We mould small parts for the hobby trade, and the model aeroplane kit makers we supply keep asking us for a standard-size servo to move rudders, elevators and ailerons. I'd like us to make one, 50,000 a year. It has to drop into the planes they already sell: a 41 x 20.5 mm cut-out in a 3 mm tray, mounting holes on 48 x 10 mm with the usual rubber grommets, and room for 60 mm of length, 30 mm below the top of the tray and 22 mm above it. Flyers swap arms, so keep the standard 25-tooth, 5.9 mm output spline, and holes for 1/16 inch pins. The lead needs the normal three-pin receiver plug at 2.54 mm pitch and must reach 250 mm. Keep it under 45 g, loose mounting hardware aside.

At 6 V it should stall at 0.41 N·m, which is a 20 N pull 20 mm out on the arm, and hold 7 N there for as long as the flyer likes. Unloaded, it should swing 60 degrees in 0.14 s. It needs 45 degrees each way from centre, with no more than 2 degrees of slop at the arm. It gets 4.8 to 6 V from the receiver and the usual 1 to 2 ms pulses at 50 Hz, and may draw 6 W at most. Surfaces do jam, and that mustn't cook it. It lives inside a fuselage, so it sees vibration but no real wet.

Two things about our shop. Our moulds open straight, with no side cores. Assembly is a few people at benches with hand drivers, so anything with a polarity must sit in the case one way only.

## Design

## What the pushrod asks for

The stall case is 20 N at 20 mm, 0.40 N·m, so the 0.41 N·m asked for governs. The steady case is 7 N x 20 mm = 0.14 N·m. The speed is 60° in 0.14 s, or about 430°/s (72 rpm). A small brushed motor of 14,500 rpm therefore needs a reduction of about 200:1.

The cut-out sets the body: 40.6 x 20.4 mm at its widest, the bottom seam. Above that the middle case's walls lean in by 1°, which also frees them from the mould.

## Folding 203:1 into the case

| Choice | Taken | Alternative | Why it loses |
|---|---|---|---|
| Stages | Four: 50/10 x 49/11 x 35/10 x 26/10 = 203 | Three of about 5.9:1 | A 59-tooth output wheel within 16.7 mm has a module of 0.27, not 0.6. At the same force and face, its teeth see 2.2 times the bending stress. |
| Axes | Gears share two pins, 9 mm apart | One pin per gear, in a row | The centres add up to 9 + 9 + 9 + 10.8 = 37.8 mm, longer than the cover's 37.2 mm inside, before any wheel has a radius. |
| Motor | Upright, under the far pin | Lying along the case | It needs a right-angle mesh, whose backlash also depends on the gears' axial position. |

The output axis is at x = 10 mm from the case's middle, the middle pin at −0.8 and the far pin at −9.8, directly above the motor. A hood on the deck covers the motor's pinion and carries the far pin. The second gear is a bell over that hood. The third gear has its pinion below and its wheel above, overhanging the output wheel by a 0.2 mm gap.

From the bottom up, the height goes to the floor (1.0 mm), board parts (2.0), board (0.8), motor (17) and deck (1.2). The three compound gears then run from z = 22.3 to 33.0 mm.

## Teeth that bear a stall

The motor gives 3.2 mN·m x 203 x 0.65 = 0.42 N·m at stall, with 65% efficiency assumed. Unloaded, 14,500 / 203 = 71.4 rpm, or 0.14 s for 60°.

The output wheel's pitch radius is 7.8 mm, so its teeth take 0.41 / 0.0078 = 53 N. This last mesh gets module 0.6, a 25° pressure angle for broad roots, and 4.25 mm of shared face. The wheel is 16.7 mm over its tips in a room 17.3 mm wide, so there is no space for a larger one.

Nylon alternates with acetal, and at the output with PEEK, so no plastic gear meshes with its own kind. The third gear is glass-filled, because its ten-tooth pinion takes the same force on teeth with narrower roots. I estimate 62 MPa in the notch at the output wheel's roots. If the gear centres spread to their limit, that rises by an estimated fifth to a third, to 74 to 83 MPa. Acetal bears only about 65 MPa, so the output gear is unfilled PEEK, which bears about 100 MPa and is nearly as supple as acetal where it grips the potentiometer. Stalls must still be brief, and the gear's weld lines must be tested.

The second gear's acetal pinion takes 0.41 / 2.6 / 0.007 = 23 N on module 0.4 and 2.8 mm of face. That is 20 MPa before tooth shape and notch, against 21 MPa at the output wheel. The root stress of this pinion and of the third gear's must be worked out before release. If acetal can't bear it, the second gear needs PEEK too.

The fine stages have long teeth to stay in mesh as their centres scatter. Tooth backlash at the arm comes to 0.26° + 0.13° + 0.04° + 0.02° = 0.45° from the last stage to the first.

## Holding the output shaft

The pushrod pulls 7.7 mm above the middle of the upper bearing, and the bearings are 9.3 mm apart. The upper one sees 20 x 17 / 9.3 = 37 N from the rod, and up to 15 N more from the teeth. It is a 6 x 10 x 3 mm ball bearing in the cover. A 5 x 9 x 3 mm one sits inside the output wheel and runs on a hollow boss of the deck.

The potentiometer's shaft comes up through that boss. Lands in the output gear grip its flats by 0.09 mm, so the feedback has no play of its own. A lug on the gear meets stops in the cover at ±95°, outside the working travel.

## Pieces and how they are made

At 50,000 a year every plastic piece but the label earns a mould, and each is shaped to open straight.

| Piece | Material | Process | What it asks of the shape |
|---|---|---|---|
| Middle case, gear cover, bottom cover | ABS | Injection moulded | Walls near 1.1 mm, draft, cored bosses |
| First gear | PA6 | Injection moulded | Three gates in wells, so that it stays round |
| Second gear | Acetal | Injection moulded | The same; tapered bell |
| Third gear | PA6-GF30 | Injection moulded | Dished wheel, gated on the dish's floor |
| Output gear | PEEK, unfilled | Injection moulded, in a mould near 180 °C | Hub end wide enough for three 1.5 mm gates |
| Horn | PA6 | Injection moulded | Parted under its top edge |
| Pinion | Brass C360 | Turned, then hobbed | Bore and blank made in one holding |
| Strain relief | TPU | Moulded onto the lead | The lead lies in the parting face |
| Control board | FR4 | Etched and populated | All parts on one side |
| Label | PET | Die cut | Plain outline |

We buy the motor, potentiometer, bearings, hardened pins, screws, lead, plug, twist tie, grommets, eyelets and mounting screws.

## Current, board and lead

Stall takes 0.92 A in the motor and about 0.93 A in all. The plug's contacts are rated at 3 A. The board lies under the motor, whose tags are soldered straight into it. It carries a MOSFET bridge, a current shunt and the controller.

Against a jam, the controller is to cut the current to 0.3 A after 2 s. The winding is 6 / 0.92 = 6.5 Ω, so that leaves 0.3² x 6.5 = 0.6 W.

On a reversal at full speed, supply and motor voltage add to nearly 12 V, and 12 / 6.5 = 1.8 A would briefly draw 11 W. The controller is therefore to hold the draw to 6 W / 6 V = 1 A at all times, which slows reversals a little. The firmware is a separate job.

Three 1.3 mm wires leave through the end wall. The strain relief's inner flange takes a pull to the wall instead of the solder. Its nose sits low, because the case has to tilt into the tray lead first.

## Bench order and repair

1. Screw the potentiometer under the deck. Its offset ear fits one way only.
2. Glue in the motor, with its pinion pressed on. A peg in the deck enters a hole in its face and sets its polarity.
3. Solder the potentiometer's wires to the board, with the lead already on it. Fit the board, solder it to the motor's tags, and slide the strain relief into its notch.
4. Press in both pins. Fit the first gear, the second, the output gear with its bearing, then the third, which overhangs the output wheel. Grease them.
5. Fit the gear cover with its bearing, then the bottom cover, and drive four 2 x 28 mm screws from below. They hold all three case pieces, with 5 mm in the gear cover.
6. Centre the output, then fit the horn, its screw and the label.

With the horn off, the same four screws give access to the gears. The motor is glued and soldered, so it is not a repair part.

## Against the brief

| Target | Verdict |
|---|---|
| 41 x 20.5 mm cut-out | To be tested: the body is 40.6 x 20.4 mm, but tilting it in with the lead needs an estimated 40.95 mm. If it binds, the strain relief's nose must shrink |
| 48 x 10 mm holes, grommets | Met, with 4.3 mm holes |
| 60 mm long, 30 below, 22 above | Met over the 45° travel: 54.4 (54.7 with the arm 45° over), at most 26.4, and about 20 mm to the top of the horn screw. An arm turned a full 90° toward the lead would need 61 mm of length |
| Spline, 1/16 inch pins, plug | Met: 25 teeth on 5.9 mm, 1.65 mm holes, 2.54 mm pitch |
| Lead reaches 250 mm | Met: about 300 mm |
| Under 45 g | Met on an estimate of 37 g |
| 0.41 N·m, 20 N at stall | To be tested: 0.42 N·m before losses in bridge and shunt, and at most 83 MPa in the output wheel's teeth, against about 100 MPa for PEEK away from its weld lines. The second and third gears' pinions are still to be worked out |
| 7 N held steadily | To be tested: 0.3 A gives 0.3 / 0.92 x 0.42 = 0.137 N·m, and gear friction helps it to hold. That is just short of 0.14 N·m, so if the arm gives way, the limit must rise to 0.31 A |
| 60° in 0.14 s | Missed: the train takes 0.14 s with no allowance for drag |
| 45° each way | Met: stops at ±95° |
| 2° of slop | To be tested: 0.45° from the teeth, an estimated 1.3° with bores and bearings |
| 4.8 to 6 V, 1 to 2 ms pulses | To be tested with the firmware |
| 6 W | Met at stall: 6 V x 0.93 A = 5.6 W. To be tested with the firmware on a reversal at full speed: held to 1 A, it draws 6 V x 1 A = 6 W |
| Survives a jam | To be tested: it depends on the firmware, and on how warm a steady 0.6 W makes the motor in the closed case |
| Vibration | To be tested on its grommets |
| No side cores; polarity | Met: every mould opens straight, and a peg and an offset ear set the motor and the potentiometer |

I accept these weak spots:

- A hard crash can strip the plastic teeth.
- The seams are not sealed.
- The output can be pushed round when unpowered.

One more stays open. The first mesh has little contact to spare if the gear centres spread to their limit. Its contact ratio there has to be calculated, and if it is below 1, the middle case must place the motor more closely than its 0.12 mm band.

## A slow swing

The model that follows doesn't have this change yet, and it holds up the release.

The motor needs a faster winding, chosen once the train's drag is measured. With a tenth fewer turns of thicker wire, the same torque takes 1/0.9 of the current through 0.9² of the resistance, so a stall that the controller throttles to that torque still draws 5.6 W. The 0.3 A limit for holding must rise in step with the current.

design.py (build123d, millimetres) builds the pieces and their assembly, and ends with product, the parts list, where each made piece names the folder of its shop programs. Its other words: bodies: what moves as one, the first standing still; joins: how the copies of a body hold; joints: a tree, each at 0 in the pose drawn; stops: copies that meet at the end of a range; couples: gears, screws, belts and cables; cables: drawn only; order: each copy with the way it comes from, and how far; show: about six seconds of the product at work; beside: lies by the product; in_place: wound, tied or threaded where it sits; yearly: how many are made in a year; spec: the ratings, loads, sizes and flows of such a product; drives: what moves each axis; tools: tool points with their payload; tolerances: datums, sizes and fits that matter, by piece. Part 1 of 2:

FILE: design.py
"""Standard-size digital servo for model aeroplanes: brushed motor, four plastic spur stages, potentiometer feedback.

The output stands toward +x. The three case pieces and the board share one datum: the middle of the case's underside.
"""
from collections import namedtuple
from math import acos, cos, pi, radians, sin, sqrt, tan

from build123d import *


# ---- Case ----
CASE_L, CASE_W, CORNER_R = 40.6, 20.4, 1.0  # at the bottom seam; drops into a standard cut-out of 41 x 20.5
WALL, END_WALL = 1.1, 1.3  # END_WALL carries the tabs
LIP_T, LIP_H, LIP_PLAY = 0.9, 0.8, 0.05  # lips that set the three pieces to each other
Z_LOW_SEAM, Z_TOP_SEAM = 2.2, 24.0
DRAFT, CASE_DRAFT = 0.5, 1.0
CASE_TAPER = 2 * (Z_TOP_SEAM - Z_LOW_SEAM) * tan(radians(CASE_DRAFT))
SEAM_L, SEAM_W = CASE_L - CASE_TAPER, CASE_W - CASE_TAPER
SCREW_X, SCREW_Y = 17.7, 7.6
SCREW_PLACES = [(sx * SCREW_X, sy * SCREW_Y) for sx in (-1, 1) for sy in (-1, 1)]
SCREW_D, SCREW_L, SCREW_HOLE_D, SCREW_PILOT_D = 2.0, 28.0, 2.4, 1.6
SCREW_HEAD_D, SCREW_HEAD_H, Z_SCREW_SEAT = 3.6, 1.1, 1.15
CASE_BOSS_R, COVER_BOSS_R = 2.1, 2.0

# ---- Gear cover ----
COVER_CORNER_R = 0.8
Z_TAB, TAB_T, TAB_SPAN, TAB_W, TAB_R = 26.4, 2.6, 54.4, 18.3, 0.7
MOUNT_X, MOUNT_Y, MOUNT_D = 48.0, 10.0, 4.3  # standard servo hole pattern
RIB_T, RIB_L, RIB_H, TAB_BLEND = 1.2, 4.4, 1.8, 0.4
X_PARTING, PARTING_STEP, SHUT_DRAFT = 19.0, 0.08, 3.5  # the mould's parting rises to the tabs here
Z_NOSE, Z_LEDGE, Z_ROOF, Z_TAIL = 32.4, 35.3, 35.9, 33.0
PANEL_X0, PANEL_X1, PANEL_W, PANEL_SLOPE = -14.2, -2.4, 18.3, 38.0
PANEL_RIM, PANEL_DEPTH = 0.7, 0.35
ROOF_X0, ROOF_X1, ROOF_W = -0.7, 18.3, 18.2
ISLAND_X, ISLAND_R, ISLAND_W = -1.7, 1.4, 4.4
NOTCH_X, NOTCH_R, NOTCH_W = -1.1, 2.0, 5.6  # the groove bends round the middle pin
DIMPLE_X, DIMPLE_Y, DIMPLE_D, DIMPLE_DEPTH = 0.9, 5.0, 2.6, 0.45
CONE_FOOT_R, CONE_TOP_R, CONE_RING_R, Z_CONE, Z_BOSS = 7.1, 5.6, 4.5, 37.2, 37.4
CONE_BLEND, CONE_EDGE_R = 1.2, 0.6
SHAFT_HOLE_D = 6.5
EDGE_R = 0.3
INSIDE_R = 0.4
Z_CEILING = 34.3
LABEL_X, LABEL_L, LABEL_W, LABEL_R, LABEL_T = -8.4, 6.0, 10.3, 0.5, 0.15

# ---- Gear train, 203:1 in all; the pinion's shift, the addendum, the root clearance and each member's backlash are in modules ----
# The fine stages have long teeth, which stay in mesh over the scatter of their centres, and deep roots for the nylon to swell into.
Stage = namedtuple("Stage", "module pinion wheel angle shift addendum clearance pinion_backlash wheel_backlash")
STAGE_1 = Stage(0.3, 10, 50, 20, 0.35, 1.05, 0.4, -0.05, 0.35)  # motor to gear 1
STAGE_2 = Stage(0.3, 11, 49, 20, 0.3, 1.15, 0.3, -0.1, 0.25)  # gear 1 to gear 2
STAGE_3 = Stage(0.4, 10, 35, 20, 0.4, 1.05, 0.25, -0.05, 0.15)  # gear 2 to gear 3
STAGE_4 = Stage(0.6, 10, 26, 25, 0.1, 1.0, 0.2, 0.06, 0)  # gear 3 to output: coarse, broad-footed teeth that bear the stall
X_OUT = 10.0
X_MID = X_OUT - STAGE_4.module * (STAGE_4.pinion + STAGE_4.wheel) / 2  # middle pin
X_FAR = X_MID - STAGE_3.module * (STAGE_3.pinion + STAGE_3.wheel) / 2  # far pin above, motor below
END_PLAY, LEAD_IN = 0.2, 0.3
GEAR_1_PLAY, GEAR_2_PLAY, GEAR_3_PLAY = 0.05, 0.04, 0.03  # on the pins
PIN_PRESS, SOCKET_PLAY = 0.02, 0.01  # the pins are tight in the deck and snug in the cover
BEARING_PRESS, BEARING_SLIP = 0.04, 0.02  # on the outer rings; in the inner rings
POSITION_BAND, BORE_BAND, REGISTER_BAND, KEY_BAND = 0.12, [-0.015, 0.05], [-0.02, 0.055], 0.04
Z_DECK_UNDER, Z_DECK = 20.8, 22.0
MID_PIN_D, MID_PIN_L, FAR_PIN_D, FAR_PIN_L, Z_PIN_TOP = 1.5, 16.0, 1.2, 9.0, 34.6
PIN_BOSS_R = 1.7
Z_PINION, PINION_H, PINION_BORE, PINION_SINK_D = 22.0, 2.3, 1.5, 1.8
Z_GEAR_1, GEAR_1_FACE, GEAR_1_H = 22.3, 1.1, 3.2
Z_GEAR_2, GEAR_2_FACE, GEAR_2_H = 23.8, 1.6, 9.2
BELL_R, BELL_WALL, BELL_H, BELL_DRAFT, BELL_HUB_R = 5.0, 1.1, 6.0, 10, 1.6
Z_GEAR_3, GEAR_3_FACE, GEAR_3_H, COLLAR_D, COLLAR_H = Z_GEAR_1 + GEAR_1_H, 2.8, 7.5, 2.4, 0.25
DISH_R, DISH_HUB_R, DISH_DEPTH, HUB_RECESS, SPOKES, SPOKE_W = 5.1, 2.2, 0.9, 0.6, 3, 1.2
GATES, GEAR_1_GATE_R, GEAR_2_GATE_R, GATE_WELL_D, GATE_WELL_H = 3, 3.5, 5.4, 1.6, 0.25  # the gates break off below the wheels' faces
HOOD_R, HOOD_ROOM_D, Z_HOOD_ROOM, Z_HOOD, Z_HOOD_TOP, HOOD_CLEAR_R = 3.6, 5.02, 24.8, 25.8, 27.6, 7.92

# ---- Output gear, bearings and horn ----
Z_OUTPUT, Z_OUT_WHEEL, OUT_FACE = 24.6, 25.2, 4.8
OUT_HUB_R, OUT_SHOULDER_R = 6.8, 3.3  # the hub's end is wide enough for the gates that feed the thick wheel
LOW_BEARING_BORE, LOW_BEARING_D, LOW_BEARING_W, Z_LOW_BEARING = 5.0, 9.0, 3.0, 24.0  # MR95ZZ, inside the output wheel
DECK_BOSS_D, Z_DECK_BOSS = 5.6, Z_LOW_BEARING + LOW_BEARING_W - END_PLAY  # it carries that bearing
BEARING_BORE, BEARING_D, BEARING_W, Z_BEARING = 6.0, 10.0, 3.0, 33.3  # MR106ZZ
LUG_W, LUG_R, LUG_H, STOP_T, STOP_WALL, TRAVEL = 2.6, 6.8, 2.6, 3.3, 0.9, 95
SPLINE_TEETH, SPLINE_D, SPLINE_ROOT_D, Z_SHAFT_TOP = 25, 5.9, 5.4, 41.4  # standard 25T servo spline, the count of its teeth
Z_HORN, Z_HORN_TOP, HORN_T, HORN_HUB_D = 38.5, 43.6, 2.2, 8.9
HORN_L, HORN_TIP_R, HORN_RECESS_D, HORN_RECESS, HORN_ANGLE = 21.6, 2.2, 5.0, 0.5, -90
HORN_HOLES, HORN_HOLE_D, HORN_SINK = (14, 17, 20), 1.65, 0.2  # for a 1/16 inch clevis pin or pushrod wire
HORN_SCREW_D, HORN_SCREW_L, HORN_HEAD_D, HORN_HEAD_H, HORN_PILOT_D = 2.3, 7.0, 4.5, 1.4, 1.85

# ---- Motor, potentiometer and board ----
MOTOR_D, MOTOR_L, MOTOR_SHAFT_D, KNURL_D, KNURL_RIDGES = 15.0, 17.0, 1.5, 1.58, 12
MOTOR_BOSS_D, MOTOR_REAR_BOSS_D, MOTOR_BOSS_H, MOTOR_TAG_Y, MOTOR_TAG = 5.0, 4.2, 0.8, 5.4, (1.4, 0.3, 1.8)
MOTOR_CAP_D, MOTOR_CAP_PROUD = 13.8, 0.5
MOTOR_KEY_X, MOTOR_KEY_D, MOTOR_PEG_D, MOTOR_PEG_H = -5.8, 1.6, 1.5, 1.0  # locating hole in the motor's face, and its peg
ARMATURE_D, ARMATURE_L, ARMATURE_DROP, COMMUTATOR_D = 9.8, 9.0, 2.5, 2.8
POT_W, POT_H, POT_BUSH_D, POT_BUSH_L = 10.0, 5.5, 3.9, 2.0
POT_SHAFT_D, POT_FLATS, Z_POT_KEY, WIPER_D, WIPER_H = 3.0, 1.9, 29.9, 8.0, 2.0
Z_KEY_POCKET, KEY_PLAY, KEY_GRIP, KEY_RELIEF_W, KEY_RELIEF = 30.4, 0.3, 0.09, 1.6, 0.1
POT_LUG_Y, POT_LUG_PITCH, POT_LUG_L = -4.0, 2.5, 1.5
POT_EARS, POT_EAR_W, POT_EAR_T = ((-7.0, 2.5), (7.0, 0.0)), 3.2, 1.0  # one ear is offset, so it fits one way only
POT_SCREW_D, POT_SCREW_L, POT_HEAD_D, POT_PILOT_D, POT_BOSS_D = 1.7, 5.0, 3.0, 1.35, 3.6
Z_POT = Z_DECK_UNDER - END_PLAY  # it seats on its ears, clear of the deck
POT_SCREW_PLACES = [(X_OUT + x, y) for x, y in POT_EARS]
INNER_RIB_T, DECK_RIB_H, POT_RIB_H, PARTITION_H = 1.0, 1.3, 3.0, 9.0
BOARD_X0, BOARD_X1, BOARD_W, BOARD_T = -17.6, 15.8, 17.0, 0.8
BOARD_CUT_X = 13.2  # the corners are cut from here, clear of the screw bosses
Z_BOARD_TOP = Z_DECK_UNDER - MOTOR_L
BOARD_BOSS_HOLE_D, BOARD_SLOT = 4.6, (2.0, 0.8)
LEAD_PAD_X, LEAD_PAD_PITCH, LEAD_HOLE_D = 7.0, 2.2, 1.0
POT_PAD_X, POT_PAD_Y, POT_PAD_PITCH, POT_HOLE_D = 11.0, 6.4, 2.0, 0.6
FLOOR_T, FOOT_DRAFT, FOOT_R, HEAD_ROOM_R = 1.0, 12.0, 0.8, 2.2

# ---- Lead, plug and loose hardware ----
WIRE_D = 1.3
LEAD_BEND_R, POT_WIRE_D, POT_BEND_R, POT_LOOP_Y = 3.9, 0.7, 2.2, 3.5
Z_LEAD, RELIEF_NECK_W, RELIEF_FLANGE, RELIEF_FLANGE_T, RELIEF_L = 3.9, 6.6, 0.7, 1.0, 4.5
RELIEF_NECK_H, RELIEF_GROOVE = 2 * (Z_LEAD - Z_LOW_SEAM), WALL + 0.05
RELIEF_NOSE_H, RELIEF_TIP = 2.8, (5.4, 2.6)  # low, so that the case tilts into its cut-out lead first
RELIEF_SQUEEZE = 0.4  # by the bottom cover
X_RELIEF = CASE_L / 2 - RELIEF_NECK_H * tan(radians(CASE_DRAFT))
PLUG_L, PLUG_W, PLUG_T, PLUG_PITCH = 14.0, 7.9, 2.7, 2.54  # JR servo plug
PLUG_CAVITY, PLUG_MOUTH, PLUG_LATCH_X, PLUG_WINDOW_X, CONTACT_X = 1.8, 1.1, 7.2, 9.6, 1.5
TIE_W, TIE_T = 3.0, 0.4
GROMMET_D, GROMMET_H, GROMMET_BORE = 6.5, 5.4, 2.9
EYELET_D, EYELET_FLANGE_D, EYELET_H, EYELET_WALL = 3.0, 5.1, 5.5, 0.25
MOUNT_SCREW_D, MOUNT_SCREW_L, MOUNT_HEAD_D, MOUNT_HEAD_H = 2.2, 13.0, 4.2, 1.8
GROMMET_ROW, EYELET_ROW, SCREW_ROW = (-6, 16, 7.5), (-1, 23.5, 7), (14, 40.5, 5)
SCREW_LEAN = 5

ON_BASE = (Align.CENTER, Align.CENTER, Align.MIN)


def up(z, x=0.0):
    """A sketch plane that extrudes upward."""
    return Plane((x, 0, z), x_dir=(1, 0, 0), z_dir=(0, 0, 1))


def down(z, x=0.0):
    """A sketch plane that extrudes downward."""
    return Plane((x, 0, z), x_dir=(1, 0, 0), z_dir=(0, 0, -1))


def slope(height, angle):
    return height * tan(radians(angle))


def polar(radius, angle):
    return radius * cos(angle), radius * sin(angle)


def row(x, y, spacing):
    return [(x + k * spacing, y) for k in range(4)]


def corner_bosses(radius):
    """The four screw bosses, each running out into its corner."""
    with BuildSketch() as bosses:
        with GridLocations(2 * (SCREW_X + radius), 2 * (SCREW_Y + radius), 2, 2):
            RectangleRounded(4 * radius, 4 * radius, radius)
    return bosses.sketch


def between_bosses(length, width, radius, z, height, draft):
    """A drafted block that stands on z and leaves the four screw bosses free."""
    with BuildPart() as block:
        with BuildSketch(up(z)):
            Rectangle(length, width)
        extrude(amount=height, taper=draft)
        with BuildSketch(down(z + height)):
            add(corner_bosses(radius + slope(height, draft)))
        extrude(amount=height, taper=draft, mode=Mode.SUBTRACT)
    return block.part


def tear(x_base, width, x_centre, radius):
    """A rounded point that stands on a base line and looks toward +x."""
    reach = Vector(x_base - x_centre, width / 2)
    touch = Vector(polar(radius, acos(reach.X / reach.length) - acos(radius / reach.length))) + Vector(x_centre, 0)
    with BuildSketch() as point:
        with BuildLine():
            Polyline(touch, (x_base, width / 2), (x_base, -width / 2), (touch.X, -touch.Y))
            ThreePointArc((touch.X, -touch.Y), (x_centre + radius, 0), touch)
        make_face()
    return point.sketch


def teeth(stage, count, shift, backlash, turn):
    """Involute spur teeth; each gap ends in one full radius, tangent to both flanks. A tooth points along +x before the outline is turned by so many pitches."""
    alpha, pitch, gap = radians(stage.angle), stage.module * count / 2, pi / count
    base, tip = pitch * cos(alpha), pitch + stage.module * (stage.addendum + shift)
    root = pitch - stage.module * (stage.addendum + stage.clearance - shift)

    def lean(radius):
        return acos(min(base / radius, 1))

    def half(radius):
        return (pi / 2 + 2 * shift * tan(alpha) - backlash) / count + tan(alpha) - alpha - tan(lean(radius)) + lean(radius)

    def floor(radius):
        """How deep a root radius reaches that leaves the flanks here."""
        opening = gap - half(radius)
        return radius * (cos(lean(radius)) - sin(opening)) / cos(opening + lean(radius))

    form, high = root, tip
    while high - form > 1e-7:
        middle = (form + high) / 2
        form, high = (middle, high) if floor(middle) < root else (form, middle)
    radii = [form + (tip - form) * k / 6 for k in range(7)]
    with BuildLine() as tooth:
        for side in (-1, 1):
            Spline([polar(r, side * half(r)) for r in radii], tangents=[polar(1, side * (half(r) - lean(r))) for r in (form, tip)])
        ThreePointArc(polar(tip, -half(tip)), (tip, 0), polar(tip, half(tip)))
        ThreePointArc(polar(form, half(form)), polar(root, gap), polar(form, 2 * gap - half(form)))
    with BuildSketch() as outline:
        make_face([edge.rotate(Axis.Z, (k + turn) * 360 / count) for k in range(count) for edge in tooth.edges()])
    return outline.sketch


def pinion_teeth(stage, turn=0.0):
    return teeth(stage, stage.pinion, stage.shift, stage.pinion_backlash, turn)


def wheel_teeth(stage, turn=0.0):
    return teeth(stage, stage.wheel, -stage.shift, stage.wheel_backlash, turn)


def spline(play=0.0):
    """The output's serration, with blunt tips and roots."""
    step = 2 * pi / SPLINE_TEETH
    corners = ((SPLINE_ROOT_D, -0.4), (SPLINE_D, -0.1), (SPLINE_D, 0.1), (SPLINE_ROOT_D, 0.4))
    with BuildSketch() as outline:
        Polygon(*[polar((d + play) / 2, (k + part) * step) for k in range(SPLINE_TEETH) for d, part in corners], align=None)
    return outline.sketch


def pot_key(diameter, flats):
    """The two flats on the potentiometer's shaft. At neutral they lie along y, the way in which the teeth push."""
    with BuildSketch() as key:
        Circle(diameter / 2)
        Rectangle(flats, 2 * diameter, mode=Mode.INTERSECT)
    return key.sketch


def pilot_mouth(pilot):
    """The lead-in of a thread-forming screw, for a pilot hole that runs toward +z."""
    with BuildPart() as mouth:
        Cone(pilot / 2 + LEAD_IN, pilot / 2 - 0.1, 0.5, align=ON_BASE)
    return mouth.part


def lip(length, width, radius, z, height):
    """The block from which a locating lip is cut, with its lead-in."""
    with BuildPart() as block:
        add(between_bosses(length, width, radius, z, height, 2))
        chamfer(block.edges().group_by(Axis.Z)[-1], LEAD_IN)
    return block.part


def under_tabs():
    """What lies below the tabs at both ends, outside the parting line."""
    lean = slope(Z_TAB - Z_TOP_SEAM, SHUT_DRAFT)
    with BuildPart() as ends:
        with BuildSketch(Plane.XZ):
            Polygon((X_PARTING - lean, Z_TOP_SEAM), (TAB_SPAN, Z_TOP_SEAM), (TAB_SPAN, Z_TAB), (X_PARTING, Z_TAB), align=None)
            mirror(about=Plane.YZ)
        extrude(amount=CASE_W, both=True)
    return ends.part


def gear_room():
    """The hollow of the gear cover: full width under the shoulder, narrower under the label panel."""
    inner_l, inner_w = SEAM_L - 2 * END_WALL, SEAM_W - 2 * WALL
    nose = (-SEAM_L / 2, Z_NOSE - WALL)
    panel_x = PANEL_X0 + 0.3
    with BuildPart() as shoulder:
        with BuildSketch(Plane.XZ):
            Polygon((-CASE_L / 2, Z_TOP_SEAM), (CASE_L / 2, Z_TOP_SEAM), (CASE_L / 2, Z_TAIL - 4), (ROOF_X1 - 0.5, Z_CEILING),
                    (PANEL_X1, Z_CEILING), nose, align=None)
        extrude(amount=CASE_W / 2, both=True)
        with BuildSketch(Plane.XZ):
            Polygon((panel_x - slope(3, PANEL_SLOPE), Z_CEILING - 3), (PANEL_X1, Z_CEILING - 3), (PANEL_X1, Z_CEILING), (panel_x, Z_CEILING), align=None)
        extrude(amount=PANEL_W / 2 - WALL, both=True)
    with BuildPart() as room:
        add(between_bosses(inner_l, inner_w, COVER_BOSS_R, Z_TOP_SEAM, Z_ROOF - Z_TOP_SEAM, DRAFT))
        add(shoulder.part, mode=Mode.INTERSECT)
    return room.part


def make_gear_cover():
    z_tab_top, z_floor = Z_TAB + TAB_T, Z_ROOF - PANEL_DEPTH
    tail_slope = (SEAM_L / 2 - ROOF_X1) / (Z_ROOF - Z_TAIL)
    z_far_mouth, z_socket_end = Z_GEAR_2 + GEAR_2_H + END_PLAY, Z_PIN_TOP + 0.15
    pins = ((X_MID, MID_PIN_D, Z_GEAR_3 + GEAR_3_H - HUB_RECESS + END_PLAY), (X_FAR, FAR_PIN_D, z_far_mouth))
    with BuildPart() as panel:  # raised label panel with a slanted nose
        with BuildSketch(up(Z_NOSE - 1)):
            with Locations((PANEL_X1 + slope(Z_ROOF - Z_NOSE + 1, 3), 0)):
                Rectangle(CASE_L / 2, PANEL_W + 2 * slope(Z_ROOF - Z_NOSE + 1, 3), align=(Align.MAX, Align.CENTER))
        extrude(amount=Z_ROOF - Z_NOSE + 1, taper=3)
        split(bisect_by=Plane((PANEL_X0, 0, Z_ROOF), z_dir=(cos(radians(PANEL_SLOPE)), 0, -sin(radians(PANEL_SLOPE)))))
        nose = panel.faces().sort_by(Axis.X)[0]
        fillet(nose.edges().sort_by(Axis.Y)[::3], 2 * EDGE_R)
        fillet(panel.edges().group_by(Axis.Z)[-1].sort_by(Axis.X)[:-1], EDGE_R)
    with BuildPart() as cover:
        with BuildSketch(up(Z_TOP_SEAM)):
            RectangleRounded(SEAM_L, SEAM_W, COVER_CORNER_R)
        extrude(amount=Z_LEDGE - Z_TOP_SEAM, taper=DRAFT)
        with BuildSketch(up(Z_LEDGE)):  # roof over the output
            with Locations((ROOF_X0 - 0.3, 0)):
                Rectangle(SEAM_L / 2 - ROOF_X0, ROOF_W + 0.6, align=(Align.MIN, Align.CENTER))
        extrude(amount=Z_ROOF - Z_LEDGE, taper=25)
        with BuildSketch(Plane.XZ):  # sloping shoulder and bevelled tail
            Polygon((-SEAM_L / 2, Z_NOSE), (PANEL_X1, Z_LEDGE), (PANEL_X1, Z_ROOF), (-SEAM_L / 2, Z_ROOF), align=None)
            Polygon((SEAM_L / 2, Z_TAIL), (SEAM_L / 2, Z_ROOF + 1), (ROOF_X1 - tail_slope, Z_ROOF + 1), align=None)
        extrude(amount=CASE_W, both=True, mode=Mode.SUBTRACT)
        shoulder = cover.faces().filter_by(lambda f: 0.9 < f.normal_at().Z < 0.999)[0]
        ledge = cover.edges().filter_by(Axis.X).filter_by_position(Axis.Z, Z_LEDGE - 0.01, Z_LEDGE + 0.01).sort_by(Axis.Y)
        fillet(shoulder.edges().sort_by(Axis.X)[:-1] + [ledge[0], ledge[-1]], EDGE_R)
        add(panel.part)
        with BuildSketch(up(Z_LEDGE)):  # groove between panel and roof
            with Locations((ROOF_X0, 0)):
                Rectangle(1, CASE_W, align=(Align.MAX, Align.CENTER))
            add(tear(ROOF_X0, NOTCH_W, NOTCH_X, NOTCH_R))
        extrude(amount=1, mode=Mode.SUBTRACT)
        with BuildSketch(up(Z_LEDGE)):  # boss over the middle pin
            add(tear(PANEL_X1, ISLAND_W, ISLAND_X, ISLAND_R))
        extrude(amount=Z_ROOF - Z_LEDGE)
        with BuildSketch(up(z_floor)):  # label recess
            with Locations(((PANEL_X0 + PANEL_X1) / 2, 0)):
                RectangleRounded(PANEL_X1 - PANEL_X0 - 2 * PANEL_RIM, PANEL_W - 2 * PANEL_RIM, EDGE_R)
        extrude(amount=1, mode=Mode.SUBTRACT)
        with BuildSketch(up(Z_ROOF - DIMPLE_DEPTH)):
            with Locations((DIMPLE_X, DIMPLE_Y), (DIMPLE_X, -DIMPLE_Y)):
                Circle(DIMPLE_D / 2)
        extrude(amount=1, mode=Mode.SUBTRACT)
        with Locations((DIMPLE_X, DIMPLE_Y, Z_ROOF - DIMPLE_DEPTH)):  # pip in the far dimple
            Cone(0.7, 0.3, 0.3, align=ON_BASE)
        with BuildSketch(Plane.XZ.shift_origin((X_OUT, 0, 0))) as boss:  # conical bearing boss, blended into the roof
            skirt = CONE_FOOT_R + CONE_BLEND / 2
            Polygon((0, Z_LEDGE), (skirt, Z_LEDGE), (skirt, Z_ROOF), (CONE_FOOT_R, Z_ROOF), (CONE_TOP_R, Z_CONE), (0, Z_CONE), align=None)
            fillet(boss.vertices().sort_by_distance((CONE_FOOT_R, Z_ROOF, 0))[0], CONE_BLEND)
            fillet(boss.vertices().sort_by_distance((CONE_TOP_R, Z_CONE, 0))[0], CONE_EDGE_R)
        revolve(axis=Axis((X_OUT, 0, 0), (0, 0, 1)))
        with Locations((X_OUT, 0, Z_CONE)):
            Cone(CONE_RING_R + 0.2, CONE_RING_R, Z_BOSS - Z_CONE, align=ON_BASE)

        add(under_tabs(), mode=Mode.SUBTRACT)  # below the tabs the end walls lean the other way
        with BuildSketch(down(Z_TAB)):
            RectangleRounded(SEAM_L - 2 * PARTING_STEP, SEAM_W - 2 * PARTING_STEP, COVER_CORNER_R)
        extrude(amount=Z_TAB - Z_TOP_SEAM, taper=DRAFT)
        with BuildSketch(up(Z_TAB)):  # mounting tabs
            RectangleRounded(TAB_SPAN, TAB_W, TAB_R)
        tabs = extrude(amount=TAB_T, taper=2, mode=Mode.PRIVATE)
        add(tabs.fillet(EDGE_R, tabs.edges().group_by(Axis.Z)[-1]))
        root = SEAM_L / 2 - slope(z_tab_top - Z_TOP_SEAM, DRAFT) - 0.01
        with BuildSketch(Plane.XZ):  # blend at the tabs' roots
            with Locations((root, z_tab_top)):
                Rectangle(2 * TAB_BLEND, 2 * TAB_BLEND)
            with Locations((root + TAB_BLEND, z_tab_top + TAB_BLEND)):
                Circle(TAB_BLEND, mode=Mode.SUBTRACT)
            mirror(about=Plane.YZ)
        extrude(amount=TAB_W / 2 - 2 * EDGE_R, both=True)
        with BuildSketch(Plane.XZ):  # ribs, with rounded backs
            sunk = WALL / 2
            Polygon((root - sunk, z_tab_top - sunk), (root + RIB_L * (1 + sunk / RIB_H), z_tab_top - sunk), (root - sunk, z_tab_top + RIB_H * (1 + sunk / RIB_L)), align=None)
        rib = extrude(amount=RIB_T / 2, both=True, mode=Mode.PRIVATE)
        rib = rib.fillet(EDGE_R, rib.edges().sort_by(SortBy.LENGTH)[-2:])
        add([rib, mirror(rib, about=Plane.YZ, mode=Mode.PRIVATE)])
        with BuildSketch(down(z_tab_top)):
            with GridLocations(MOUNT_X, MOUNT_Y, 2, 2):
                Circle(MOUNT_D / 2)
        extrude(amount=TAB_T, taper=DRAFT, mode=Mode.SUBTRACT)

        add(gear_room(), mode=Mode.SUBTRACT)
        for x, d, z_mouth in pins:  # bosses for the pins and the bearing
            with BuildSketch(down(Z_CEILING, x)):
                Circle(PIN_BOSS_R - (MID_PIN_D - d) / 2)
            extrude(amount=Z_CEILING - z_mouth, taper=2)
        with BuildSketch(down(Z_CEILING, X_OUT)):
            Circle(BEARING_D / 2 + WALL)
        extrude(amount=Z_CEILING - Z_BEARING - END_PLAY, taper=2)
        z_stop, stop_r0, stop_r1 = Z_OUT_WHEEL + OUT_FACE + 0.4, BEARING_D / 2 + 0.5, SEAM_W / 2 - WALL / 2
        stops = [Rot(0, 0, side * TRAVEL) * Pos((stop_r0 + stop_r1) / 2, side * (LUG_W + STOP_T) / 2) for side in (-1, 1)]
        with BuildSketch(down(Z_CEILING + 0.2, X_OUT)):  # end stops for the output gear's lug: cored blocks, tied to roof and wall
            with Locations(*stops):
                Rectangle(stop_r1 - stop_r0, STOP_T)
        extrude(amount=Z_CEILING + 0.2 - z_stop, taper=DRAFT)
        with BuildSketch(up(z_stop, X_OUT)):
            with Locations(*stops), Locations((0.2, 0)):
                RectangleRounded(stop_r1 - stop_r0 - STOP_WALL - WALL / 2, STOP_T - 2 * STOP_WALL, INSIDE_R)
        extrude(amount=Z_CEILING - z_stop, taper=DRAFT, mode=Mode.SUBTRACT)
        with BuildSketch(Plane.XZ.shift_origin((X_OUT, 0, 0))):  # bearing seat, relieved over the inner ring
            seat, top, relief = (BEARING_D - BEARING_PRESS) / 2, Z_BEARING + BEARING_W, BEARING_D / 2 - 0.7
            Polygon((0, Z_BEARING), (seat + 0.5, Z_BEARING), (seat, Z_BEARING + 0.5), (seat, top), (relief, top), (relief, top + END_PLAY),
                    (SHAFT_HOLE_D / 2, top + END_PLAY), (SHAFT_HOLE_D / 2, Z_BOSS), (0, Z_BOSS), align=None)
        revolve(axis=Axis((X_OUT, 0, 0), (0, 0, 1)), mode=Mode.SUBTRACT)
        for x, d, z_mouth in pins:  # round sockets for the pins' tops; the lead-ins draw the pins in
            with Locations(down(z_mouth, x)):
                CounterSinkHole((d + SOCKET_PLAY) / 2, d / 2 + LEAD_IN, z_socket_end - z_mouth, 90)
        for x, y in SCREW_PLACES:  # pilot holes of the case screws, cored up to the roof
            with BuildSketch(up(Z_TOP_SEAM)):
                with Locations((x, y)):
                    Circle(SCREW_PILOT_D / 2)
            extrude(amount=(Z_TAIL if x > 0 else Z_NOSE - WALL) - Z_TOP_SEAM, taper=DRAFT, mode=Mode.SUBTRACT)
            with Locations((x, y, Z_TOP_SEAM)):
                add(pilot_mouth(SCREW_PILOT_D), mode=Mode.SUBTRACT)
    return cover.part


def pinion_room():
    """The register of the motor's boss, and above it the room of the pinion."""
    with BuildPart() as room:
        with Locations((X_FAR, 0, Z_DECK_UNDER)):
            Cylinder(HOOD_ROOM_D / 2, Z_DECK - Z_DECK_UNDER, align=ON_BASE)
        with BuildSketch(up(Z_DECK, X_FAR)):
            Circle(HOOD_ROOM_D / 2)
        extrude(amount=Z_HOOD_ROOM - Z_DECK, taper=SHUT_DRAFT)
    return room.part


def relief_notch():
    """The way through the end wall, open toward the bottom cover."""
    with BuildPart() as notch:
        with BuildSketch(Plane.YZ.offset(CASE_L / 2 - 2 * WALL)):
            with Locations((0, Z_LEAD)):
                Trapezoid(RELIEF_NECK_W + 0.5, RELIEF_NECK_H, 90 - SHUT_DRAFT)
        extrude(amount=4 * WALL)
    return notch.part


def make_middle_case():
    inner_l, inner_w = CASE_L - 2 * WALL, CASE_W - 2 * WALL
    lip_l, lip_w = SEAM_L - 2 * (END_WALL + LIP_PLAY), SEAM_W - 2 * (WALL + LIP_PLAY)
    z_ledge, z_ears = Z_BOARD_TOP + 0.05, Z_POT - POT_H + POT_EAR_T
    motor_r, z_pin = MOTOR_D / 2 + 0.03, Z_PIN_TOP - MID_PIN_L
    with BuildPart() as hood:  # over the motor's pinion; it carries the far pin and is open toward gear 1
        with BuildSketch(up(Z_DECK, X_FAR)):
            Circle(HOOD_R)
        extrude(amount=Z_HOOD - Z_DECK, taper=SHUT_DRAFT)
        with BuildSketch(up(Z_HOOD, X_FAR)):
            Circle(PIN_BOSS_R + 0.2)
        extrude(amount=Z_HOOD_TOP - Z_HOOD, taper=1)
        with Locations((X_MID, 0, Z_DECK)):
            Cone(HOOD_CLEAR_R - 0.05, HOOD_CLEAR_R + 0.02, Z_HOOD_TOP - Z_DECK, align=ON_BASE, mode=Mode.SUBTRACT)
    with BuildPart() as case:
        with BuildSketch(up(Z_LOW_SEAM)):
            RectangleRounded(CASE_L, CASE_W, CORNER_R)
        extrude(amount=Z_TOP_SEAM - Z_LOW_SEAM, taper=CASE_DRAFT)
        add(lip(lip_l, lip_w, CASE_BOSS_R + 0.3, Z_TOP_SEAM, LIP_H))  # lip inside the gear cover
        with BuildSketch(up(Z_DECK)):  # gear well
            Rectangle(lip_l - 2 * LIP_T, lip_w - 2 * LIP_T)
            with Locations((X_MID, 0)):
                Circle(HOOD_CLEAR_R + 0.1)
            with Locations((X_FAR, 0)):
                Circle(HOOD_CLEAR_R + 0.05)
            add(corner_bosses(CASE_BOSS_R), mode=Mode.SUBTRACT)
        extrude(amount=Z_TOP_SEAM + LIP_H - Z_DECK, mode=Mode.SUBTRACT)
        fillet(case.edges().filter_by_position(Axis.Z, Z_DECK - 0.01, Z_DECK + 0.01), EDGE_R)
        add(hood.part)
        with BuildSketch(up(Z_DECK, X_MID)):  # thrust boss of gear 1
            Circle(PIN_BOSS_R)
        extrude(amount=Z_GEAR_1 - Z_DECK, taper=10)
        with BuildSketch(Plane.XZ.shift_origin((X_OUT, 0, 0))):  # seat and shoulder of the lower bearing
            r, top, z_shoulder = (LOW_BEARING_BORE - BEARING_SLIP) / 2, Z_DECK_BOSS, Z_LOW_BEARING - END_PLAY
            Polygon((0, Z_DECK), (DECK_BOSS_D / 2 + 0.05, Z_DECK), (DECK_BOSS_D / 2, z_shoulder), (r, z_shoulder), (r, top - LEAD_IN), (r - LEAD_IN, top), (0, top),
                    align=None)
        revolve(axis=Axis((X_OUT, 0, 0), (0, 0, 1)))
        with BuildSketch(up(Z_DECK, X_OUT)):  # cross rib
            Rectangle(INNER_RIB_T, lip_w - LIP_T)
        extrude(amount=DECK_RIB_H, taper=1)

        room = between_bosses(inner_l, inner_w, CASE_BOSS_R, Z_LOW_SEAM, Z_DECK_UNDER - Z_LOW_SEAM, CASE_DRAFT)
        add(room.fillet(INSIDE_R, room.edges().group_by(Axis.Z)[-1]), mode=Mode.SUBTRACT)  # for motor, potentiometer and board
        with BuildSketch(down(Z_DECK_UNDER)):  # ribs that hold the motor and end as the board's ledges
            for x in (X_FAR, X_OUT):
                with Locations((x, 0)):
                    Rectangle(INNER_RIB_T + 0.2, SEAM_W - 0.6)
                    Rectangle(CASE_W / 2, 2 * motor_r, mode=Mode.SUBTRACT)
            with Locations((X_FAR - motor_r, 0)):
                Rectangle(SEAM_L / 2 - 0.3 + X_FAR - motor_r, INNER_RIB_T + 0.2, align=(Align.MAX, Align.CENTER))
        extrude(amount=Z_DECK_UNDER - z_ledge, taper=DRAFT)
        with BuildSketch(down(Z_DECK_UNDER, X_FAR + motor_r)):  # partition beside the motor
            Rectangle(INNER_RIB_T + 0.1, SEAM_W - WALL, align=(Align.MIN, Align.CENTER))
        extrude(amount=PARTITION_H, taper=DRAFT)
        with Locations(down(Z_DECK_UNDER, X_FAR + MOTOR_KEY_X)):  # tapered peg that clocks the motor, and so its tags and its polarity
            Cone(MOTOR_PEG_D / 2, MOTOR_PEG_D / 2 - LEAD_IN, MOTOR_PEG_H, align=ON_BASE)
        with BuildSketch(down(Z_DECK_UNDER, X_OUT)):  # ribs that stiffen the deck beside the potentiometer
            with GridLocations(POT_W + 0.8 + INNER_RIB_T, 1, 2, 1):
                Rectangle(INNER_RIB_T, SEAM_W - WALL)
        extrude(amount=POT_RIB_H, taper=DRAFT)
        with BuildSketch(down(Z_DECK_UNDER, X_MID)):  # boss of the middle pin
            Circle(X_MID - X_FAR - motor_r - 0.1)
        extrude(amount=Z_DECK_UNDER - z_pin + 1, taper=DRAFT)
        with BuildSketch(up(z_ears)):  # bosses for the potentiometer's ears; the outer one is tied to the end wall
            with Locations(*POT_SCREW_PLACES):
                Circle(POT_BOSS_D / 2)
            with Locations(POT_SCREW_PLACES[1]):
                Rectangle(inner_l / 2 - POT_SCREW_PLACES[1][0], INNER_RIB_T, align=(Align.MIN, Align.CENTER))
        extrude(amount=Z_DECK_UNDER - z_ears, taper=-DRAFT)
        add(relief_notch(), mode=Mode.SUBTRACT)

        add(pinion_room(), mode=Mode.SUBTRACT)
        with BuildSketch(Plane.XZ.shift_origin((X_OUT, 0, 0))):  # pilot for the potentiometer's bush, and the way for its shaft
            pilot, way, z_step = POT_BUSH_D / 2 + 0.03, POT_SHAFT_D / 2 + 0.15, Z_POT + POT_BUSH_L + END_PLAY
            Polygon((0, Z_DECK_UNDER), (pilot + LEAD_IN, Z_DECK_UNDER), (pilot, Z_DECK_UNDER + LEAD_IN), (pilot, z_step), (way + 0.05, z_step + LEAD_IN),
                    (way, Z_DECK_BOSS), (0, Z_DECK_BOSS), align=None)
        revolve(axis=Axis((X_OUT, 0, 0), (0, 0, 1)), mode=Mode.SUBTRACT)
        for x, d, mouth, foot in ((X_MID, MID_PIN_D, Z_GEAR_1, z_pin), (X_FAR, FAR_PIN_D, Z_HOOD_TOP, Z_PIN_TOP - FAR_PIN_L)):
            with Locations((x, 0, mouth)):  # the pins are pressed down to the floors of blind sockets
                CounterSinkHole((d - PIN_PRESS) / 2, d / 2 + 0.15, mouth - foot, 60)
        with BuildSketch(up(z_ears)):
            with Locations(*POT_SCREW_PLACES):
                Circle(POT_PILOT_D / 2)
        extrude(amount=Z_DECK_UNDER - z_ears, taper=DRAFT, mode=Mode.SUBTRACT)
        with Locations(*[(x, y, z_ears) for x, y in POT_SCREW_PLACES]):
            Cone(POT_SCREW_D / 2, POT_PILOT_D / 2 - 0.1, 0.4, align=ON_BASE, mode=Mode.SUBTRACT)
        for plane in (up(Z_LOW_SEAM), down(Z_TOP_SEAM)):  # screw holes, cored from both ends
            with BuildSketch(plane):
                with Locations(*SCREW_PLACES):
                    Circle(SCREW_HOLE_D / 2)
            extrude(amount=(Z_TOP_SEAM - Z_LOW_SEAM) / 2, taper=DRAFT, mode=Mode.SUBTRACT)
    return case.part


def make_bottom_cover():
    lip_l, lip_w = CASE_L - 2 * (WALL + LIP_PLAY), CASE_W - 2 * (WALL + LIP_PLAY)
    z_lip = Z_BOARD_TOP - BOARD_T - END_PLAY
    with BuildPart() as cover:
        with BuildSketch(down(Z_LOW_SEAM)):
            RectangleRounded(CASE_L, CASE_W, CORNER_R)
        extrude(amount=Z_LOW_SEAM, taper=FOOT_DRAFT)
        extrude(corner_bosses(HEAD_ROOM_R), amount=Z_SCREW_SEAT, mode=Mode.SUBTRACT)  # room for the screws' heads
        fillet(cover.edges().group_by(Axis.Z)[0].sort_by(SortBy.LENGTH)[-4:], FOOT_R)
        add(lip(lip_l, lip_w, HEAD_ROOM_R, Z_LOW_SEAM, z_lip - Z_LOW_SEAM))  # it also backs the board, just clear of it
        with BuildSketch(up(FLOOR_T)):  # room for the board's parts
            Rectangle(lip_l - 2 * LIP_T, lip_w - 2 * LIP_T)
            add(corner_bosses(HEAD_ROOM_R + LIP_T), mode=Mode.SUBTRACT)
        extrude(amount=z_lip - FLOOR_T, mode=Mode.SUBTRACT)
        fillet(cover.faces().filter_by(Plane.XY).sort_by(Axis.Z)[1].edges(), INSIDE_R)
        with Locations((lip_l / 2, 0, Z_LOW_SEAM)):  # the lip stops at the strain relief's flange
            Box(3, RELIEF_NECK_W + 2 * RELIEF_FLANGE + 0.3, 1, align=ON_BASE, mode=Mode.SUBTRACT)
        with Locations(*[(x, y, Z_LOW_SEAM) for x, y in SCREW_PLACES]):
            Hole(SCREW_HOLE_D / 2 - 0.1)
    return cover.part


def make_pinion():
    with BuildPart() as pinion:
        extrude(pinion_teeth(STAGE_1), amount=PINION_H)
        with Locations(down(0)):
            CounterSinkHole(PINION_BORE / 2, PINION_SINK_D / 2, counter_sink_angle=90)  # the knurl of the motor's shaft bites into it
    return pinion.part


def pin_bore(diameter, height):
    """A gear's running bore, with a lead-in at its lower end."""
    with BuildPart() as bore:
        Cylinder(diameter / 2, height, align=ON_BASE)
        Cone(diameter / 2 + 0.2, diameter / 2, LEAD_IN, align=ON_BASE)
    return bore.part


def gate_wells(radius):
    """Shallow wells in a wheel's underside, in which the stubs of its gates lie."""
    with BuildPart() as wells:
        with PolarLocations(radius, GATES):
            Cone(GATE_WELL_D / 2, GATE_WELL_D / 2 - 0.1, GATE_WELL_H, align=ON_BASE)
    return wells.part


def make_first_gear():
    with BuildPart() as gear:
        extrude(wheel_teeth(STAGE_1, 0.5), amount=GEAR_1_FACE)
        with BuildSketch(up(GEAR_1_FACE)):
            add(pinion_teeth(STAGE_2))
        extrude(amount=GEAR_1_H - GEAR_1_FACE)
        add(pin_bore(MID_PIN_D + GEAR_1_PLAY, GEAR_1_H), mode=Mode.SUBTRACT)
        add(gate_wells(GEAR_1_GATE_R), mode=Mode.SUBTRACT)
    return gear.part


def make_second_gear():
    """A bell over the motor's hood: the wheel at its rim, the pinion on its crown, and inside a short hub that lengthens its bore."""
    z_crown, z_hub = BELL_H - BELL_WALL, Z_HOOD_TOP - Z_GEAR_2
    with BuildPart() as gear:
        extrude(wheel_teeth(STAGE_2), amount=GEAR_2_FACE)
        with BuildSketch(up(GEAR_2_FACE)):
            Circle(BELL_R)
        extrude(amount=BELL_H - GEAR_2_FACE, taper=BELL_DRAFT)
        fillet(gear.edges().group_by(Axis.Z)[-1], 0.8)
        with BuildSketch(up(BELL_H)):
            add(pinion_teeth(STAGE_3))
        extrude(amount=GEAR_2_H - BELL_H)
        with BuildSketch():
            Circle(BELL_R - BELL_WALL + slope(GEAR_2_FACE, BELL_DRAFT))
        extrude(amount=z_crown, taper=BELL_DRAFT, mode=Mode.SUBTRACT)
        with BuildSketch(down(z_crown)):
            Circle(BELL_HUB_R)
        extrude(amount=z_crown - z_hub, taper=2)
        fillet(gear.edges().filter_by_position(Axis.Z, z_crown - 0.1, z_crown + 0.1).filter_by(GeomType.CIRCLE), EDGE_R)
        with Locations((0, 0, z_hub)):
            add(pin_bore(FAR_PIN_D + GEAR_2_PLAY, GEAR_2_H), mode=Mode.SUBTRACT)
        add(gate_wells(GEAR_2_GATE_R), mode=Mode.SUBTRACT)
    return gear.part


def make_third_gear():
    """The wide pinion below, the wheel on top, dished to an even web."""
    with BuildPart() as gear:
        with BuildSketch(up(COLLAR_H)):
            add(pinion_teeth(STAGE_4))
        extrude(amount=GEAR_3_H - GEAR_3_FACE - COLLAR_H)
        Cylinder(COLLAR_D / 2, COLLAR_H, align=ON_BASE)  # thrust collar on gear 1
        with BuildSketch(up(GEAR_3_H - GEAR_3_FACE)):
            add(wheel_teeth(STAGE_3))
        extrude(amount=GEAR_3_FACE)
        with BuildSketch(down(GEAR_3_H)):
            Circle(DISH_R)
            Circle(DISH_HUB_R, mode=Mode.SUBTRACT)
            with PolarLocations(DISH_R / 2, SPOKES):
                Rectangle(DISH_R + 1, SPOKE_W, mode=Mode.SUBTRACT)
        extrude(amount=DISH_DEPTH, mode=Mode.SUBTRACT)
        fillet(gear.edges().group_by(Axis.Z)[-3], EDGE_R)
        with BuildSketch(down(GEAR_3_H)):  # the cover's boss reaches down into the wheel
            Circle(DISH_HUB_R + 0.1)
        extrude(amount=HUB_RECESS, mode=Mode.SUBTRACT)
        add(pin_bore(MID_PIN_D + GEAR_3_PLAY, GEAR_3_H), mode=Mode.SUBTRACT)
    return gear.part


def make_output_gear():
    """Wheel, stop lug, shaft and spline in one; z = 0 is the hub's underside."""
    z_wheel, z_face = Z_OUT_WHEEL - Z_OUTPUT, Z_OUT_WHEEL + OUT_FACE - Z_OUTPUT
    z_shoulder, z_top = Z_BEARING - Z_OUTPUT, Z_SHAFT_TOP - Z_OUTPUT
    seat, z_floor = (BEARING_BORE - BEARING_SLIP) / 2, Z_LOW_BEARING + LOW_BEARING_W - Z_OUTPUT
    with BuildPart() as gear:
        with BuildSketch(up(z_wheel)):
            add(wheel_teeth(STAGE_4, 0.5))
        extrude(amount=OUT_FACE)
        with BuildSketch(Plane.XZ):  # hub, shoulder and bearing seat
            Polygon((0, 0), (OUT_HUB_R - 0.1, 0), (OUT_HUB_R, z_face), (OUT_SHOULDER_R + EDGE_R / 2, z_face), (OUT_SHOULDER_R, z_face + EDGE_R / 2),
                    (OUT_SHOULDER_R - 0.03, z_shoulder), (seat, z_shoulder), (seat, z_shoulder + BEARING_W), (0, z_shoulder + BEARING_W), align=None)
        revolve(axis=Axis.Z)
        with BuildSketch(up(z_shoulder + BEARING_W)):
            add(spline(), rotation=HORN_ANGLE)
        extrude(amount=z_top - z_shoulder - BEARING_W)
        with BuildSketch(Plane.XZ):  # lead-in of the spline
            Polygon((SPLINE_D / 2 - 0.35, z_top), (SPLINE_D / 2 + 0.1, z_top - 0.45), (SPLINE_D / 2 + 0.1, z_top), align=None)
        revolve(axis=Axis.Z, mode=Mode.SUBTRACT)
        with BuildSketch(up(z_face)):  # stop lug
            Rectangle(LUG_R, LUG_W, align=(Align.MIN, Align.CENTER))
        extrude(amount=LUG_H, taper=DRAFT)
        with BuildSketch(Plane.XZ):  # seat of the lower bearing, relieved over the inner ring
            bore, relief = (LOW_BEARING_D - BEARING_PRESS) / 2, LOW_BEARING_D / 2 - 0.7
            Polygon((0, 0), (bore + LEAD_IN, 0), (bore, LEAD_IN), (bore, z_floor), (relief, z_floor), (relief - END_PLAY, z_floor + END_PLAY), (0, z_floor + END_PLAY),
                    align=None)
        revolve(axis=Axis.Z, mode=Mode.SUBTRACT)
        with BuildSketch(up(z_floor)):  # four lands grip the edges of the potentiometer's flats, which are free to slide along them
            add(pot_key(POT_SHAFT_D + KEY_PLAY, POT_FLATS - KEY_GRIP))
            Rectangle(POT_FLATS + 2 * KEY_RELIEF, KEY_RELIEF_W)
        extrude(amount=Z_KEY_POCKET - Z_OUTPUT - z_floor, mode=Mode.SUBTRACT)
        with BuildSketch(down(z_top)):
            Circle(HORN_PILOT_D / 2)
        extrude(amount=Z_SHAFT_TOP - Z_KEY_POCKET, taper=DRAFT, mode=Mode.SUBTRACT)
        with Locations(down(z_top)):
            add(pilot_mouth(HORN_PILOT_D), mode=Mode.SUBTRACT)
    return gear.part


def make_horn():
    """Single arm along +x; z = 0 is the hub's underside."""
    height, socket = Z_HORN_TOP - Z_HORN, Z_SHAFT_TOP - Z_HORN
    hub = HORN_HUB_D / 2
    lean = acos((hub - HORN_TIP_R) / HORN_L)
    (hx, hy), (tx, ty) = polar(hub, lean), polar(HORN_TIP_R, lean)
    with BuildPart() as horn:
        with BuildSketch(down(height)) as arm:
            with BuildLine():
                ThreePointArc((hx, hy), (-hub, 0), (hx, -hy))
                Line((hx, -hy), (HORN_L + tx, -ty))
                ThreePointArc((HORN_L + tx, -ty), (HORN_L + HORN_TIP_R, 0), (HORN_L + tx, ty))
                Line((HORN_L + tx, ty), (hx, hy))
            make_face()
        extrude(amount=HORN_T, taper=1)
        fillet(horn.edges().group_by(Axis.Z)[-1], EDGE_R)
        with BuildSketch(Plane.XZ) as barrel:  # hub, blended into the arm
            r, z_arm = hub - 0.1, height - HORN_T
            Polygon((0, 0), (r - 0.05, 0), (r, z_arm), (hub + 2, z_arm), (hub + 2, z_arm + 0.1), (0, z_arm + 0.1), align=None)
            fillet(barrel.vertices().filter_by_position(Axis.X, r - 0.1, r + 0.1), INSIDE_R)
        boss = revolve(axis=Axis.Z, mode=Mode.PRIVATE)
        add(boss & extrude(arm.sketch, amount=height, taper=1, mode=Mode.PRIVATE))
        extrude(spline(0.02), amount=socket, mode=Mode.SUBTRACT)
        Cone(SPLINE_D / 2 + 0.1, SPLINE_ROOT_D / 2 - 0.05, 0.4, align=ON_BASE, mode=Mode.SUBTRACT)
        with Locations((0, 0, height)):
            CounterBoreHole(HORN_SCREW_D / 2 + 0.1, HORN_RECESS_D / 2, HORN_RECESS)
        for face in (up(height), down(height - HORN_T)):
            with Locations(face), Locations(*[(x, 0) for x in HORN_HOLES]):
                CounterSinkHole(HORN_HOLE_D / 2, HORN_HOLE_D / 2 + HORN_SINK, HORN_T, 90)
    return horn.part

def ribbon(length):
    """A straight length of the lead about x = 0: three wires and the web between them."""
    with BuildPart() as lead:
        with BuildSketch(Plane.YZ):
            with GridLocations(2 * WIRE_D, 1, 2, 1):
                Circle(WIRE_D / 2)
            Rectangle(2 * WIRE_D, WIRE_D / 2)
            Circle(WIRE_D / 2)
        extrude(amount=length / 2, both=True)
    return lead.part


def make_strain_relief():
    """Boot along +x, moulded onto the lead; its flange passes a pull to the end wall, whose outside is x = 0"""
    width = RELIEF_NECK_W + 2 * RELIEF_FLANGE
    with BuildPart() as boot:
        with BuildSketch(Plane.YZ.offset(-RELIEF_GROOVE)):
            RectangleRounded(RELIEF_NECK_W - 0.1, RELIEF_NECK_H + RELIEF_SQUEEZE, 0.5)
        extrude(amount=RELIEF_GROOVE)
        with BuildSketch(Plane.YZ.offset(-RELIEF_GROOVE - RELIEF_FLANGE_T)):
            with Locations((0, RELIEF_FLANGE / 2)):
                RectangleRounded(width, RELIEF_NECK_H + RELIEF_FLANGE, 0.5)
        extrude(amount=RELIEF_FLANGE_T)
        with BuildSketch(Plane.YZ):
            RectangleRounded(width, RELIEF_NOSE_H, 1)
        with BuildSketch(Plane.YZ.offset(RELIEF_L)):
            RectangleRounded(*RELIEF_TIP, 1)
        loft()
        add(ribbon(3 * RELIEF_L), mode=Mode.SUBTRACT)
    return boot.part


def make_label():
    with BuildPart() as label:
        with BuildSketch():
            RectangleRounded(LABEL_L, LABEL_W, LABEL_R)
        extrude(amount=LABEL_T)
    return label.part


def board_corners(inset=0.0):
    x0, x1, y = BOARD_X0 + inset, BOARD_X1 - inset, BOARD_W / 2 - inset
    cut = BOARD_CUT_X + BOARD_W / 2 - inset * sqrt(2)
    side = [(x1, cut - x1), (cut - y, y), (y - cut, y), (x0, cut + x0)]
    return side + [(x, -y) for x, y in side[::-1]]


# The board is fitted with its parts facing down, so its own y is the servo's -y.
LEAD_PADS = [(LEAD_PAD_X, k * LEAD_PAD_PITCH) for k in (1, 0, -1)]  # ground, supply, signal
POT_PADS = [(POT_PAD_X + k * POT_PAD_PITCH, POT_PAD_Y) for k in (-1, 0, 1)]  # ground, wiper, 3.3 V
MOTOR_PADS = [(X_FAR, MOTOR_TAG_Y), (X_FAR, -MOTOR_TAG_Y)]


def make_control_board():
    with BuildPart() as board:
        with BuildSketch():
            Polygon(*board_corners(), align=None)
            with Locations((X_FAR, 0)):
                Circle(BOARD_BOSS_HOLE_D / 2, mode=Mode.SUBTRACT)
            with Locations(*MOTOR_PADS):
                SlotOverall(*BOARD_SLOT, mode=Mode.SUBTRACT)
            with Locations(*LEAD_PADS):
                Circle(LEAD_HOLE_D / 2, mode=Mode.SUBTRACT)
            with Locations(*POT_PADS):
                Circle(POT_HOLE_D / 2, mode=Mode.SUBTRACT)
        extrude(amount=BOARD_T)
    return board.part


# ---- Bought parts ----
def make_motor():
    """Can, end cap and tags; z = 0 is the front face."""
    with BuildPart() as motor:
        with Locations(down(0)):
            Cylinder(MOTOR_D / 2, MOTOR_L - MOTOR_CAP_PROUD, align=ON_BASE)
            Cylinder(MOTOR_CAP_D / 2, MOTOR_L, align=ON_BASE)  # the plastic end cap keeps the can off the board
        fillet(motor.edges().group_by(Axis.Z)[-1], 0.6)
        Cylinder(MOTOR_BOSS_D / 2, MOTOR_BOSS_H, align=ON_BASE)
        chamfer(motor.edges().group_by(Axis.Z)[-1], LEAD_IN)
        with Locations(down(-MOTOR_L)):
            Cylinder(MOTOR_REAR_BOSS_D / 2, MOTOR_BOSS_H, align=ON_BASE)
            with GridLocations(1, 2 * MOTOR_TAG_Y, 1, 2):
                Box(*MOTOR_TAG, align=ON_BASE)
        with Locations(down(-1)):  # between the magnets
            Cylinder(ARMATURE_D / 2 + 0.2, MOTOR_L - 2.5, align=ON_BASE, mode=Mode.SUBTRACT)
        with Locations((0, 0, MOTOR_BOSS_H)):
            Hole(MOTOR_SHAFT_D / 2 + 0.01, MOTOR_L + MOTOR_BOSS_H)
        with Locations((MOTOR_KEY_X, 0, 0)):
            Hole(MOTOR_KEY_D / 2, MOTOR_PEG_H + 0.5)
    return motor.part


def make_motor_rotor():
    """Shaft with a knurled end, three-pole armature and commutator."""
    z_knurl = Z_PINION - Z_DECK_UNDER
    with BuildPart() as rotor:
        with Locations(down(z_knurl + PINION_H)):
            Cylinder(MOTOR_SHAFT_D / 2, MOTOR_L + z_knurl + PINION_H - 0.1, align=ON_BASE)
        chamfer(rotor.edges().group_by(Axis.Z)[-1], 0.2)
        with BuildSketch(up(z_knurl + LEAD_IN)):
            Polygon(*[polar(MOTOR_SHAFT_D / 2 - 0.01 if k % 2 else KNURL_D / 2, k * pi / KNURL_RIDGES) for k in range(2 * KNURL_RIDGES)], align=None)
        extrude(amount=PINION_H - 3 * LEAD_IN)
        with BuildSketch(down(-ARMATURE_DROP)):
            Circle(ARMATURE_D / 2)
            with PolarLocations(ARMATURE_D / 2, 3):
                Rectangle(4, 1.2, mode=Mode.SUBTRACT)
        extrude(amount=ARMATURE_L)
        with Locations(down(-1.1)):
            Cylinder(COMMUTATOR_D / 2, MOTOR_L - 2.7, align=ON_BASE)
    return rotor.part


def make_potentiometer():
    """z = 0 is the face from which the bush stands."""
    with BuildPart() as pot:
        with BuildSketch(down(0)):
            RectangleRounded(POT_W, POT_W, 1.5)
        extrude(amount=POT_H)
        with BuildSketch(up(-POT_H)):  # mounting ears
            for x, y in POT_EARS:
                with Locations((x / 2, y)):
                    SlotCenterToCenter(abs(x), POT_EAR_W)
            with Locations(*POT_EARS):
                Circle(POT_SCREW_D / 2 + 0.15, mode=Mode.SUBTRACT)
        extrude(amount=POT_EAR_T)
        Cylinder(POT_BUSH_D / 2, POT_BUSH_L, align=ON_BASE)
        chamfer(pot.edges().group_by(Axis.Z)[-1], 0.3)
        with Locations((0, POT_LUG_Y, -POT_H - POT_LUG_L)):
            with GridLocations(POT_LUG_PITCH, 1, 3, 1):
                Box(1.2, 0.3, POT_LUG_L, align=ON_BASE)
        with Locations(down(-1)):  # room of the wiper
            Cylinder(WIPER_D / 2 + 0.2, WIPER_H + 0.2, align=ON_BASE, mode=Mode.SUBTRACT)
        with Locations((0, 0, POT_BUSH_L)):
            Hole(POT_SHAFT_D / 2 + 0.02, POT_BUSH_L + 1)
    return pot.part


def make_potentiometer_shaft():
    z_flats = Z_DECK_BOSS - 0.3 - Z_POT
    with BuildPart() as shaft:
        with Locations(down(-1.1)):
            Cylinder(WIPER_D / 2, WIPER_H, align=ON_BASE)
        with Locations((0, 0, -1.1)):
            Cylinder(POT_SHAFT_D / 2, z_flats + 1.1, align=ON_BASE)
        with BuildSketch(up(z_flats)):
            add(pot_key(POT_SHAFT_D, POT_FLATS))
        extrude(amount=Z_POT_KEY - Z_POT - z_flats)
        chamfer(shaft.edges().group_by(Axis.Z)[-1], 0.3)
    return shaft.part


def ring(bore, outside, width):
    with BuildPart() as part:
        with BuildSketch():
            Circle(outside / 2)
            Circle(bore / 2, mode=Mode.SUBTRACT)
        extrude(amount=width)
        chamfer(part.edges().filter_by(GeomType.CIRCLE), 0.1)
    return part.part


def make_bearing_inner_ring():
    return ring(BEARING_BORE, 7.4, BEARING_W)


def make_bearing_outer_ring():
    return ring(7.5, BEARING_D, BEARING_W)


def make_lower_bearing_inner_ring():
    return ring(LOW_BEARING_BORE, 6.4, LOW_BEARING_W)


def make_lower_bearing_outer_ring():
    return ring(6.5, LOW_BEARING_D, LOW_BEARING_W)


def dowel(diameter, length):
    with BuildPart() as pin:
        Cylinder(diameter / 2, length, align=ON_BASE)
        chamfer(pin.edges().filter_by(GeomType.CIRCLE), diameter / 10)
    return pin.part


def make_middle_pin():
    return dowel(MID_PIN_D, MID_PIN_L)


def make_far_pin():
    return dowel(FAR_PIN_D, FAR_PIN_L)


def pan_screw(diameter, length, head_d, head_h, point=0.3):
    """Pan head with a cross recess; the shank points to -z."""
    with BuildPart() as screw:
        Cylinder(head_d / 2, head_h, align=ON_BASE)
        fillet(screw.edges().group_by(Axis.Z)[-1], 0.6 * head_h)
        with Locations(down(0)):
            Cylinder(diameter / 2, length - point, align=ON_BASE)
        with Locations(down(point - length)):
            Cone(diameter / 2, max(diameter / 2 - point / 2, 0.2), point, align=ON_BASE)
        for plane in (Plane.XZ, Plane.YZ):
            with BuildSketch(plane):
                Polygon((-0.55 * diameter, head_h), (-0.2, 0.2), (0.2, 0.2), (0.55 * diameter, head_h), align=None)
            extrude(amount=0.11 * diameter, both=True, mode=Mode.SUBTRACT)
    return screw.part


def make_case_screw():
    return pan_screw(SCREW_D, SCREW_L, SCREW_HEAD_D, SCREW_HEAD_H)


def make_horn_screw():
    return pan_screw(HORN_SCREW_D, HORN_SCREW_L, HORN_HEAD_D, HORN_HEAD_H)


def make_potentiometer_screw():
    return pan_screw(POT_SCREW_D, POT_SCREW_L, POT_HEAD_D, SCREW_HEAD_H)


def make_mounting_screw():
    return pan_screw(MOUNT_SCREW_D, MOUNT_SCREW_L, MOUNT_HEAD_D, MOUNT_HEAD_H, point=1.8)


def make_grommet():
    flange = (GROMMET_H - TAB_T) / 2
    with BuildPart() as grommet:
        with Locations((0, 0, 0), (0, 0, GROMMET_H - flange)):
            Cylinder(GROMMET_D / 2, flange, align=ON_BASE)
        fillet(grommet.edges().filter_by(GeomType.CIRCLE), 0.5)
        Cylinder(MOUNT_D / 2, GROMMET_H, align=ON_BASE)
        with Locations((0, 0, GROMMET_H)):
            Hole(GROMMET_BORE / 2)
    return grommet.part
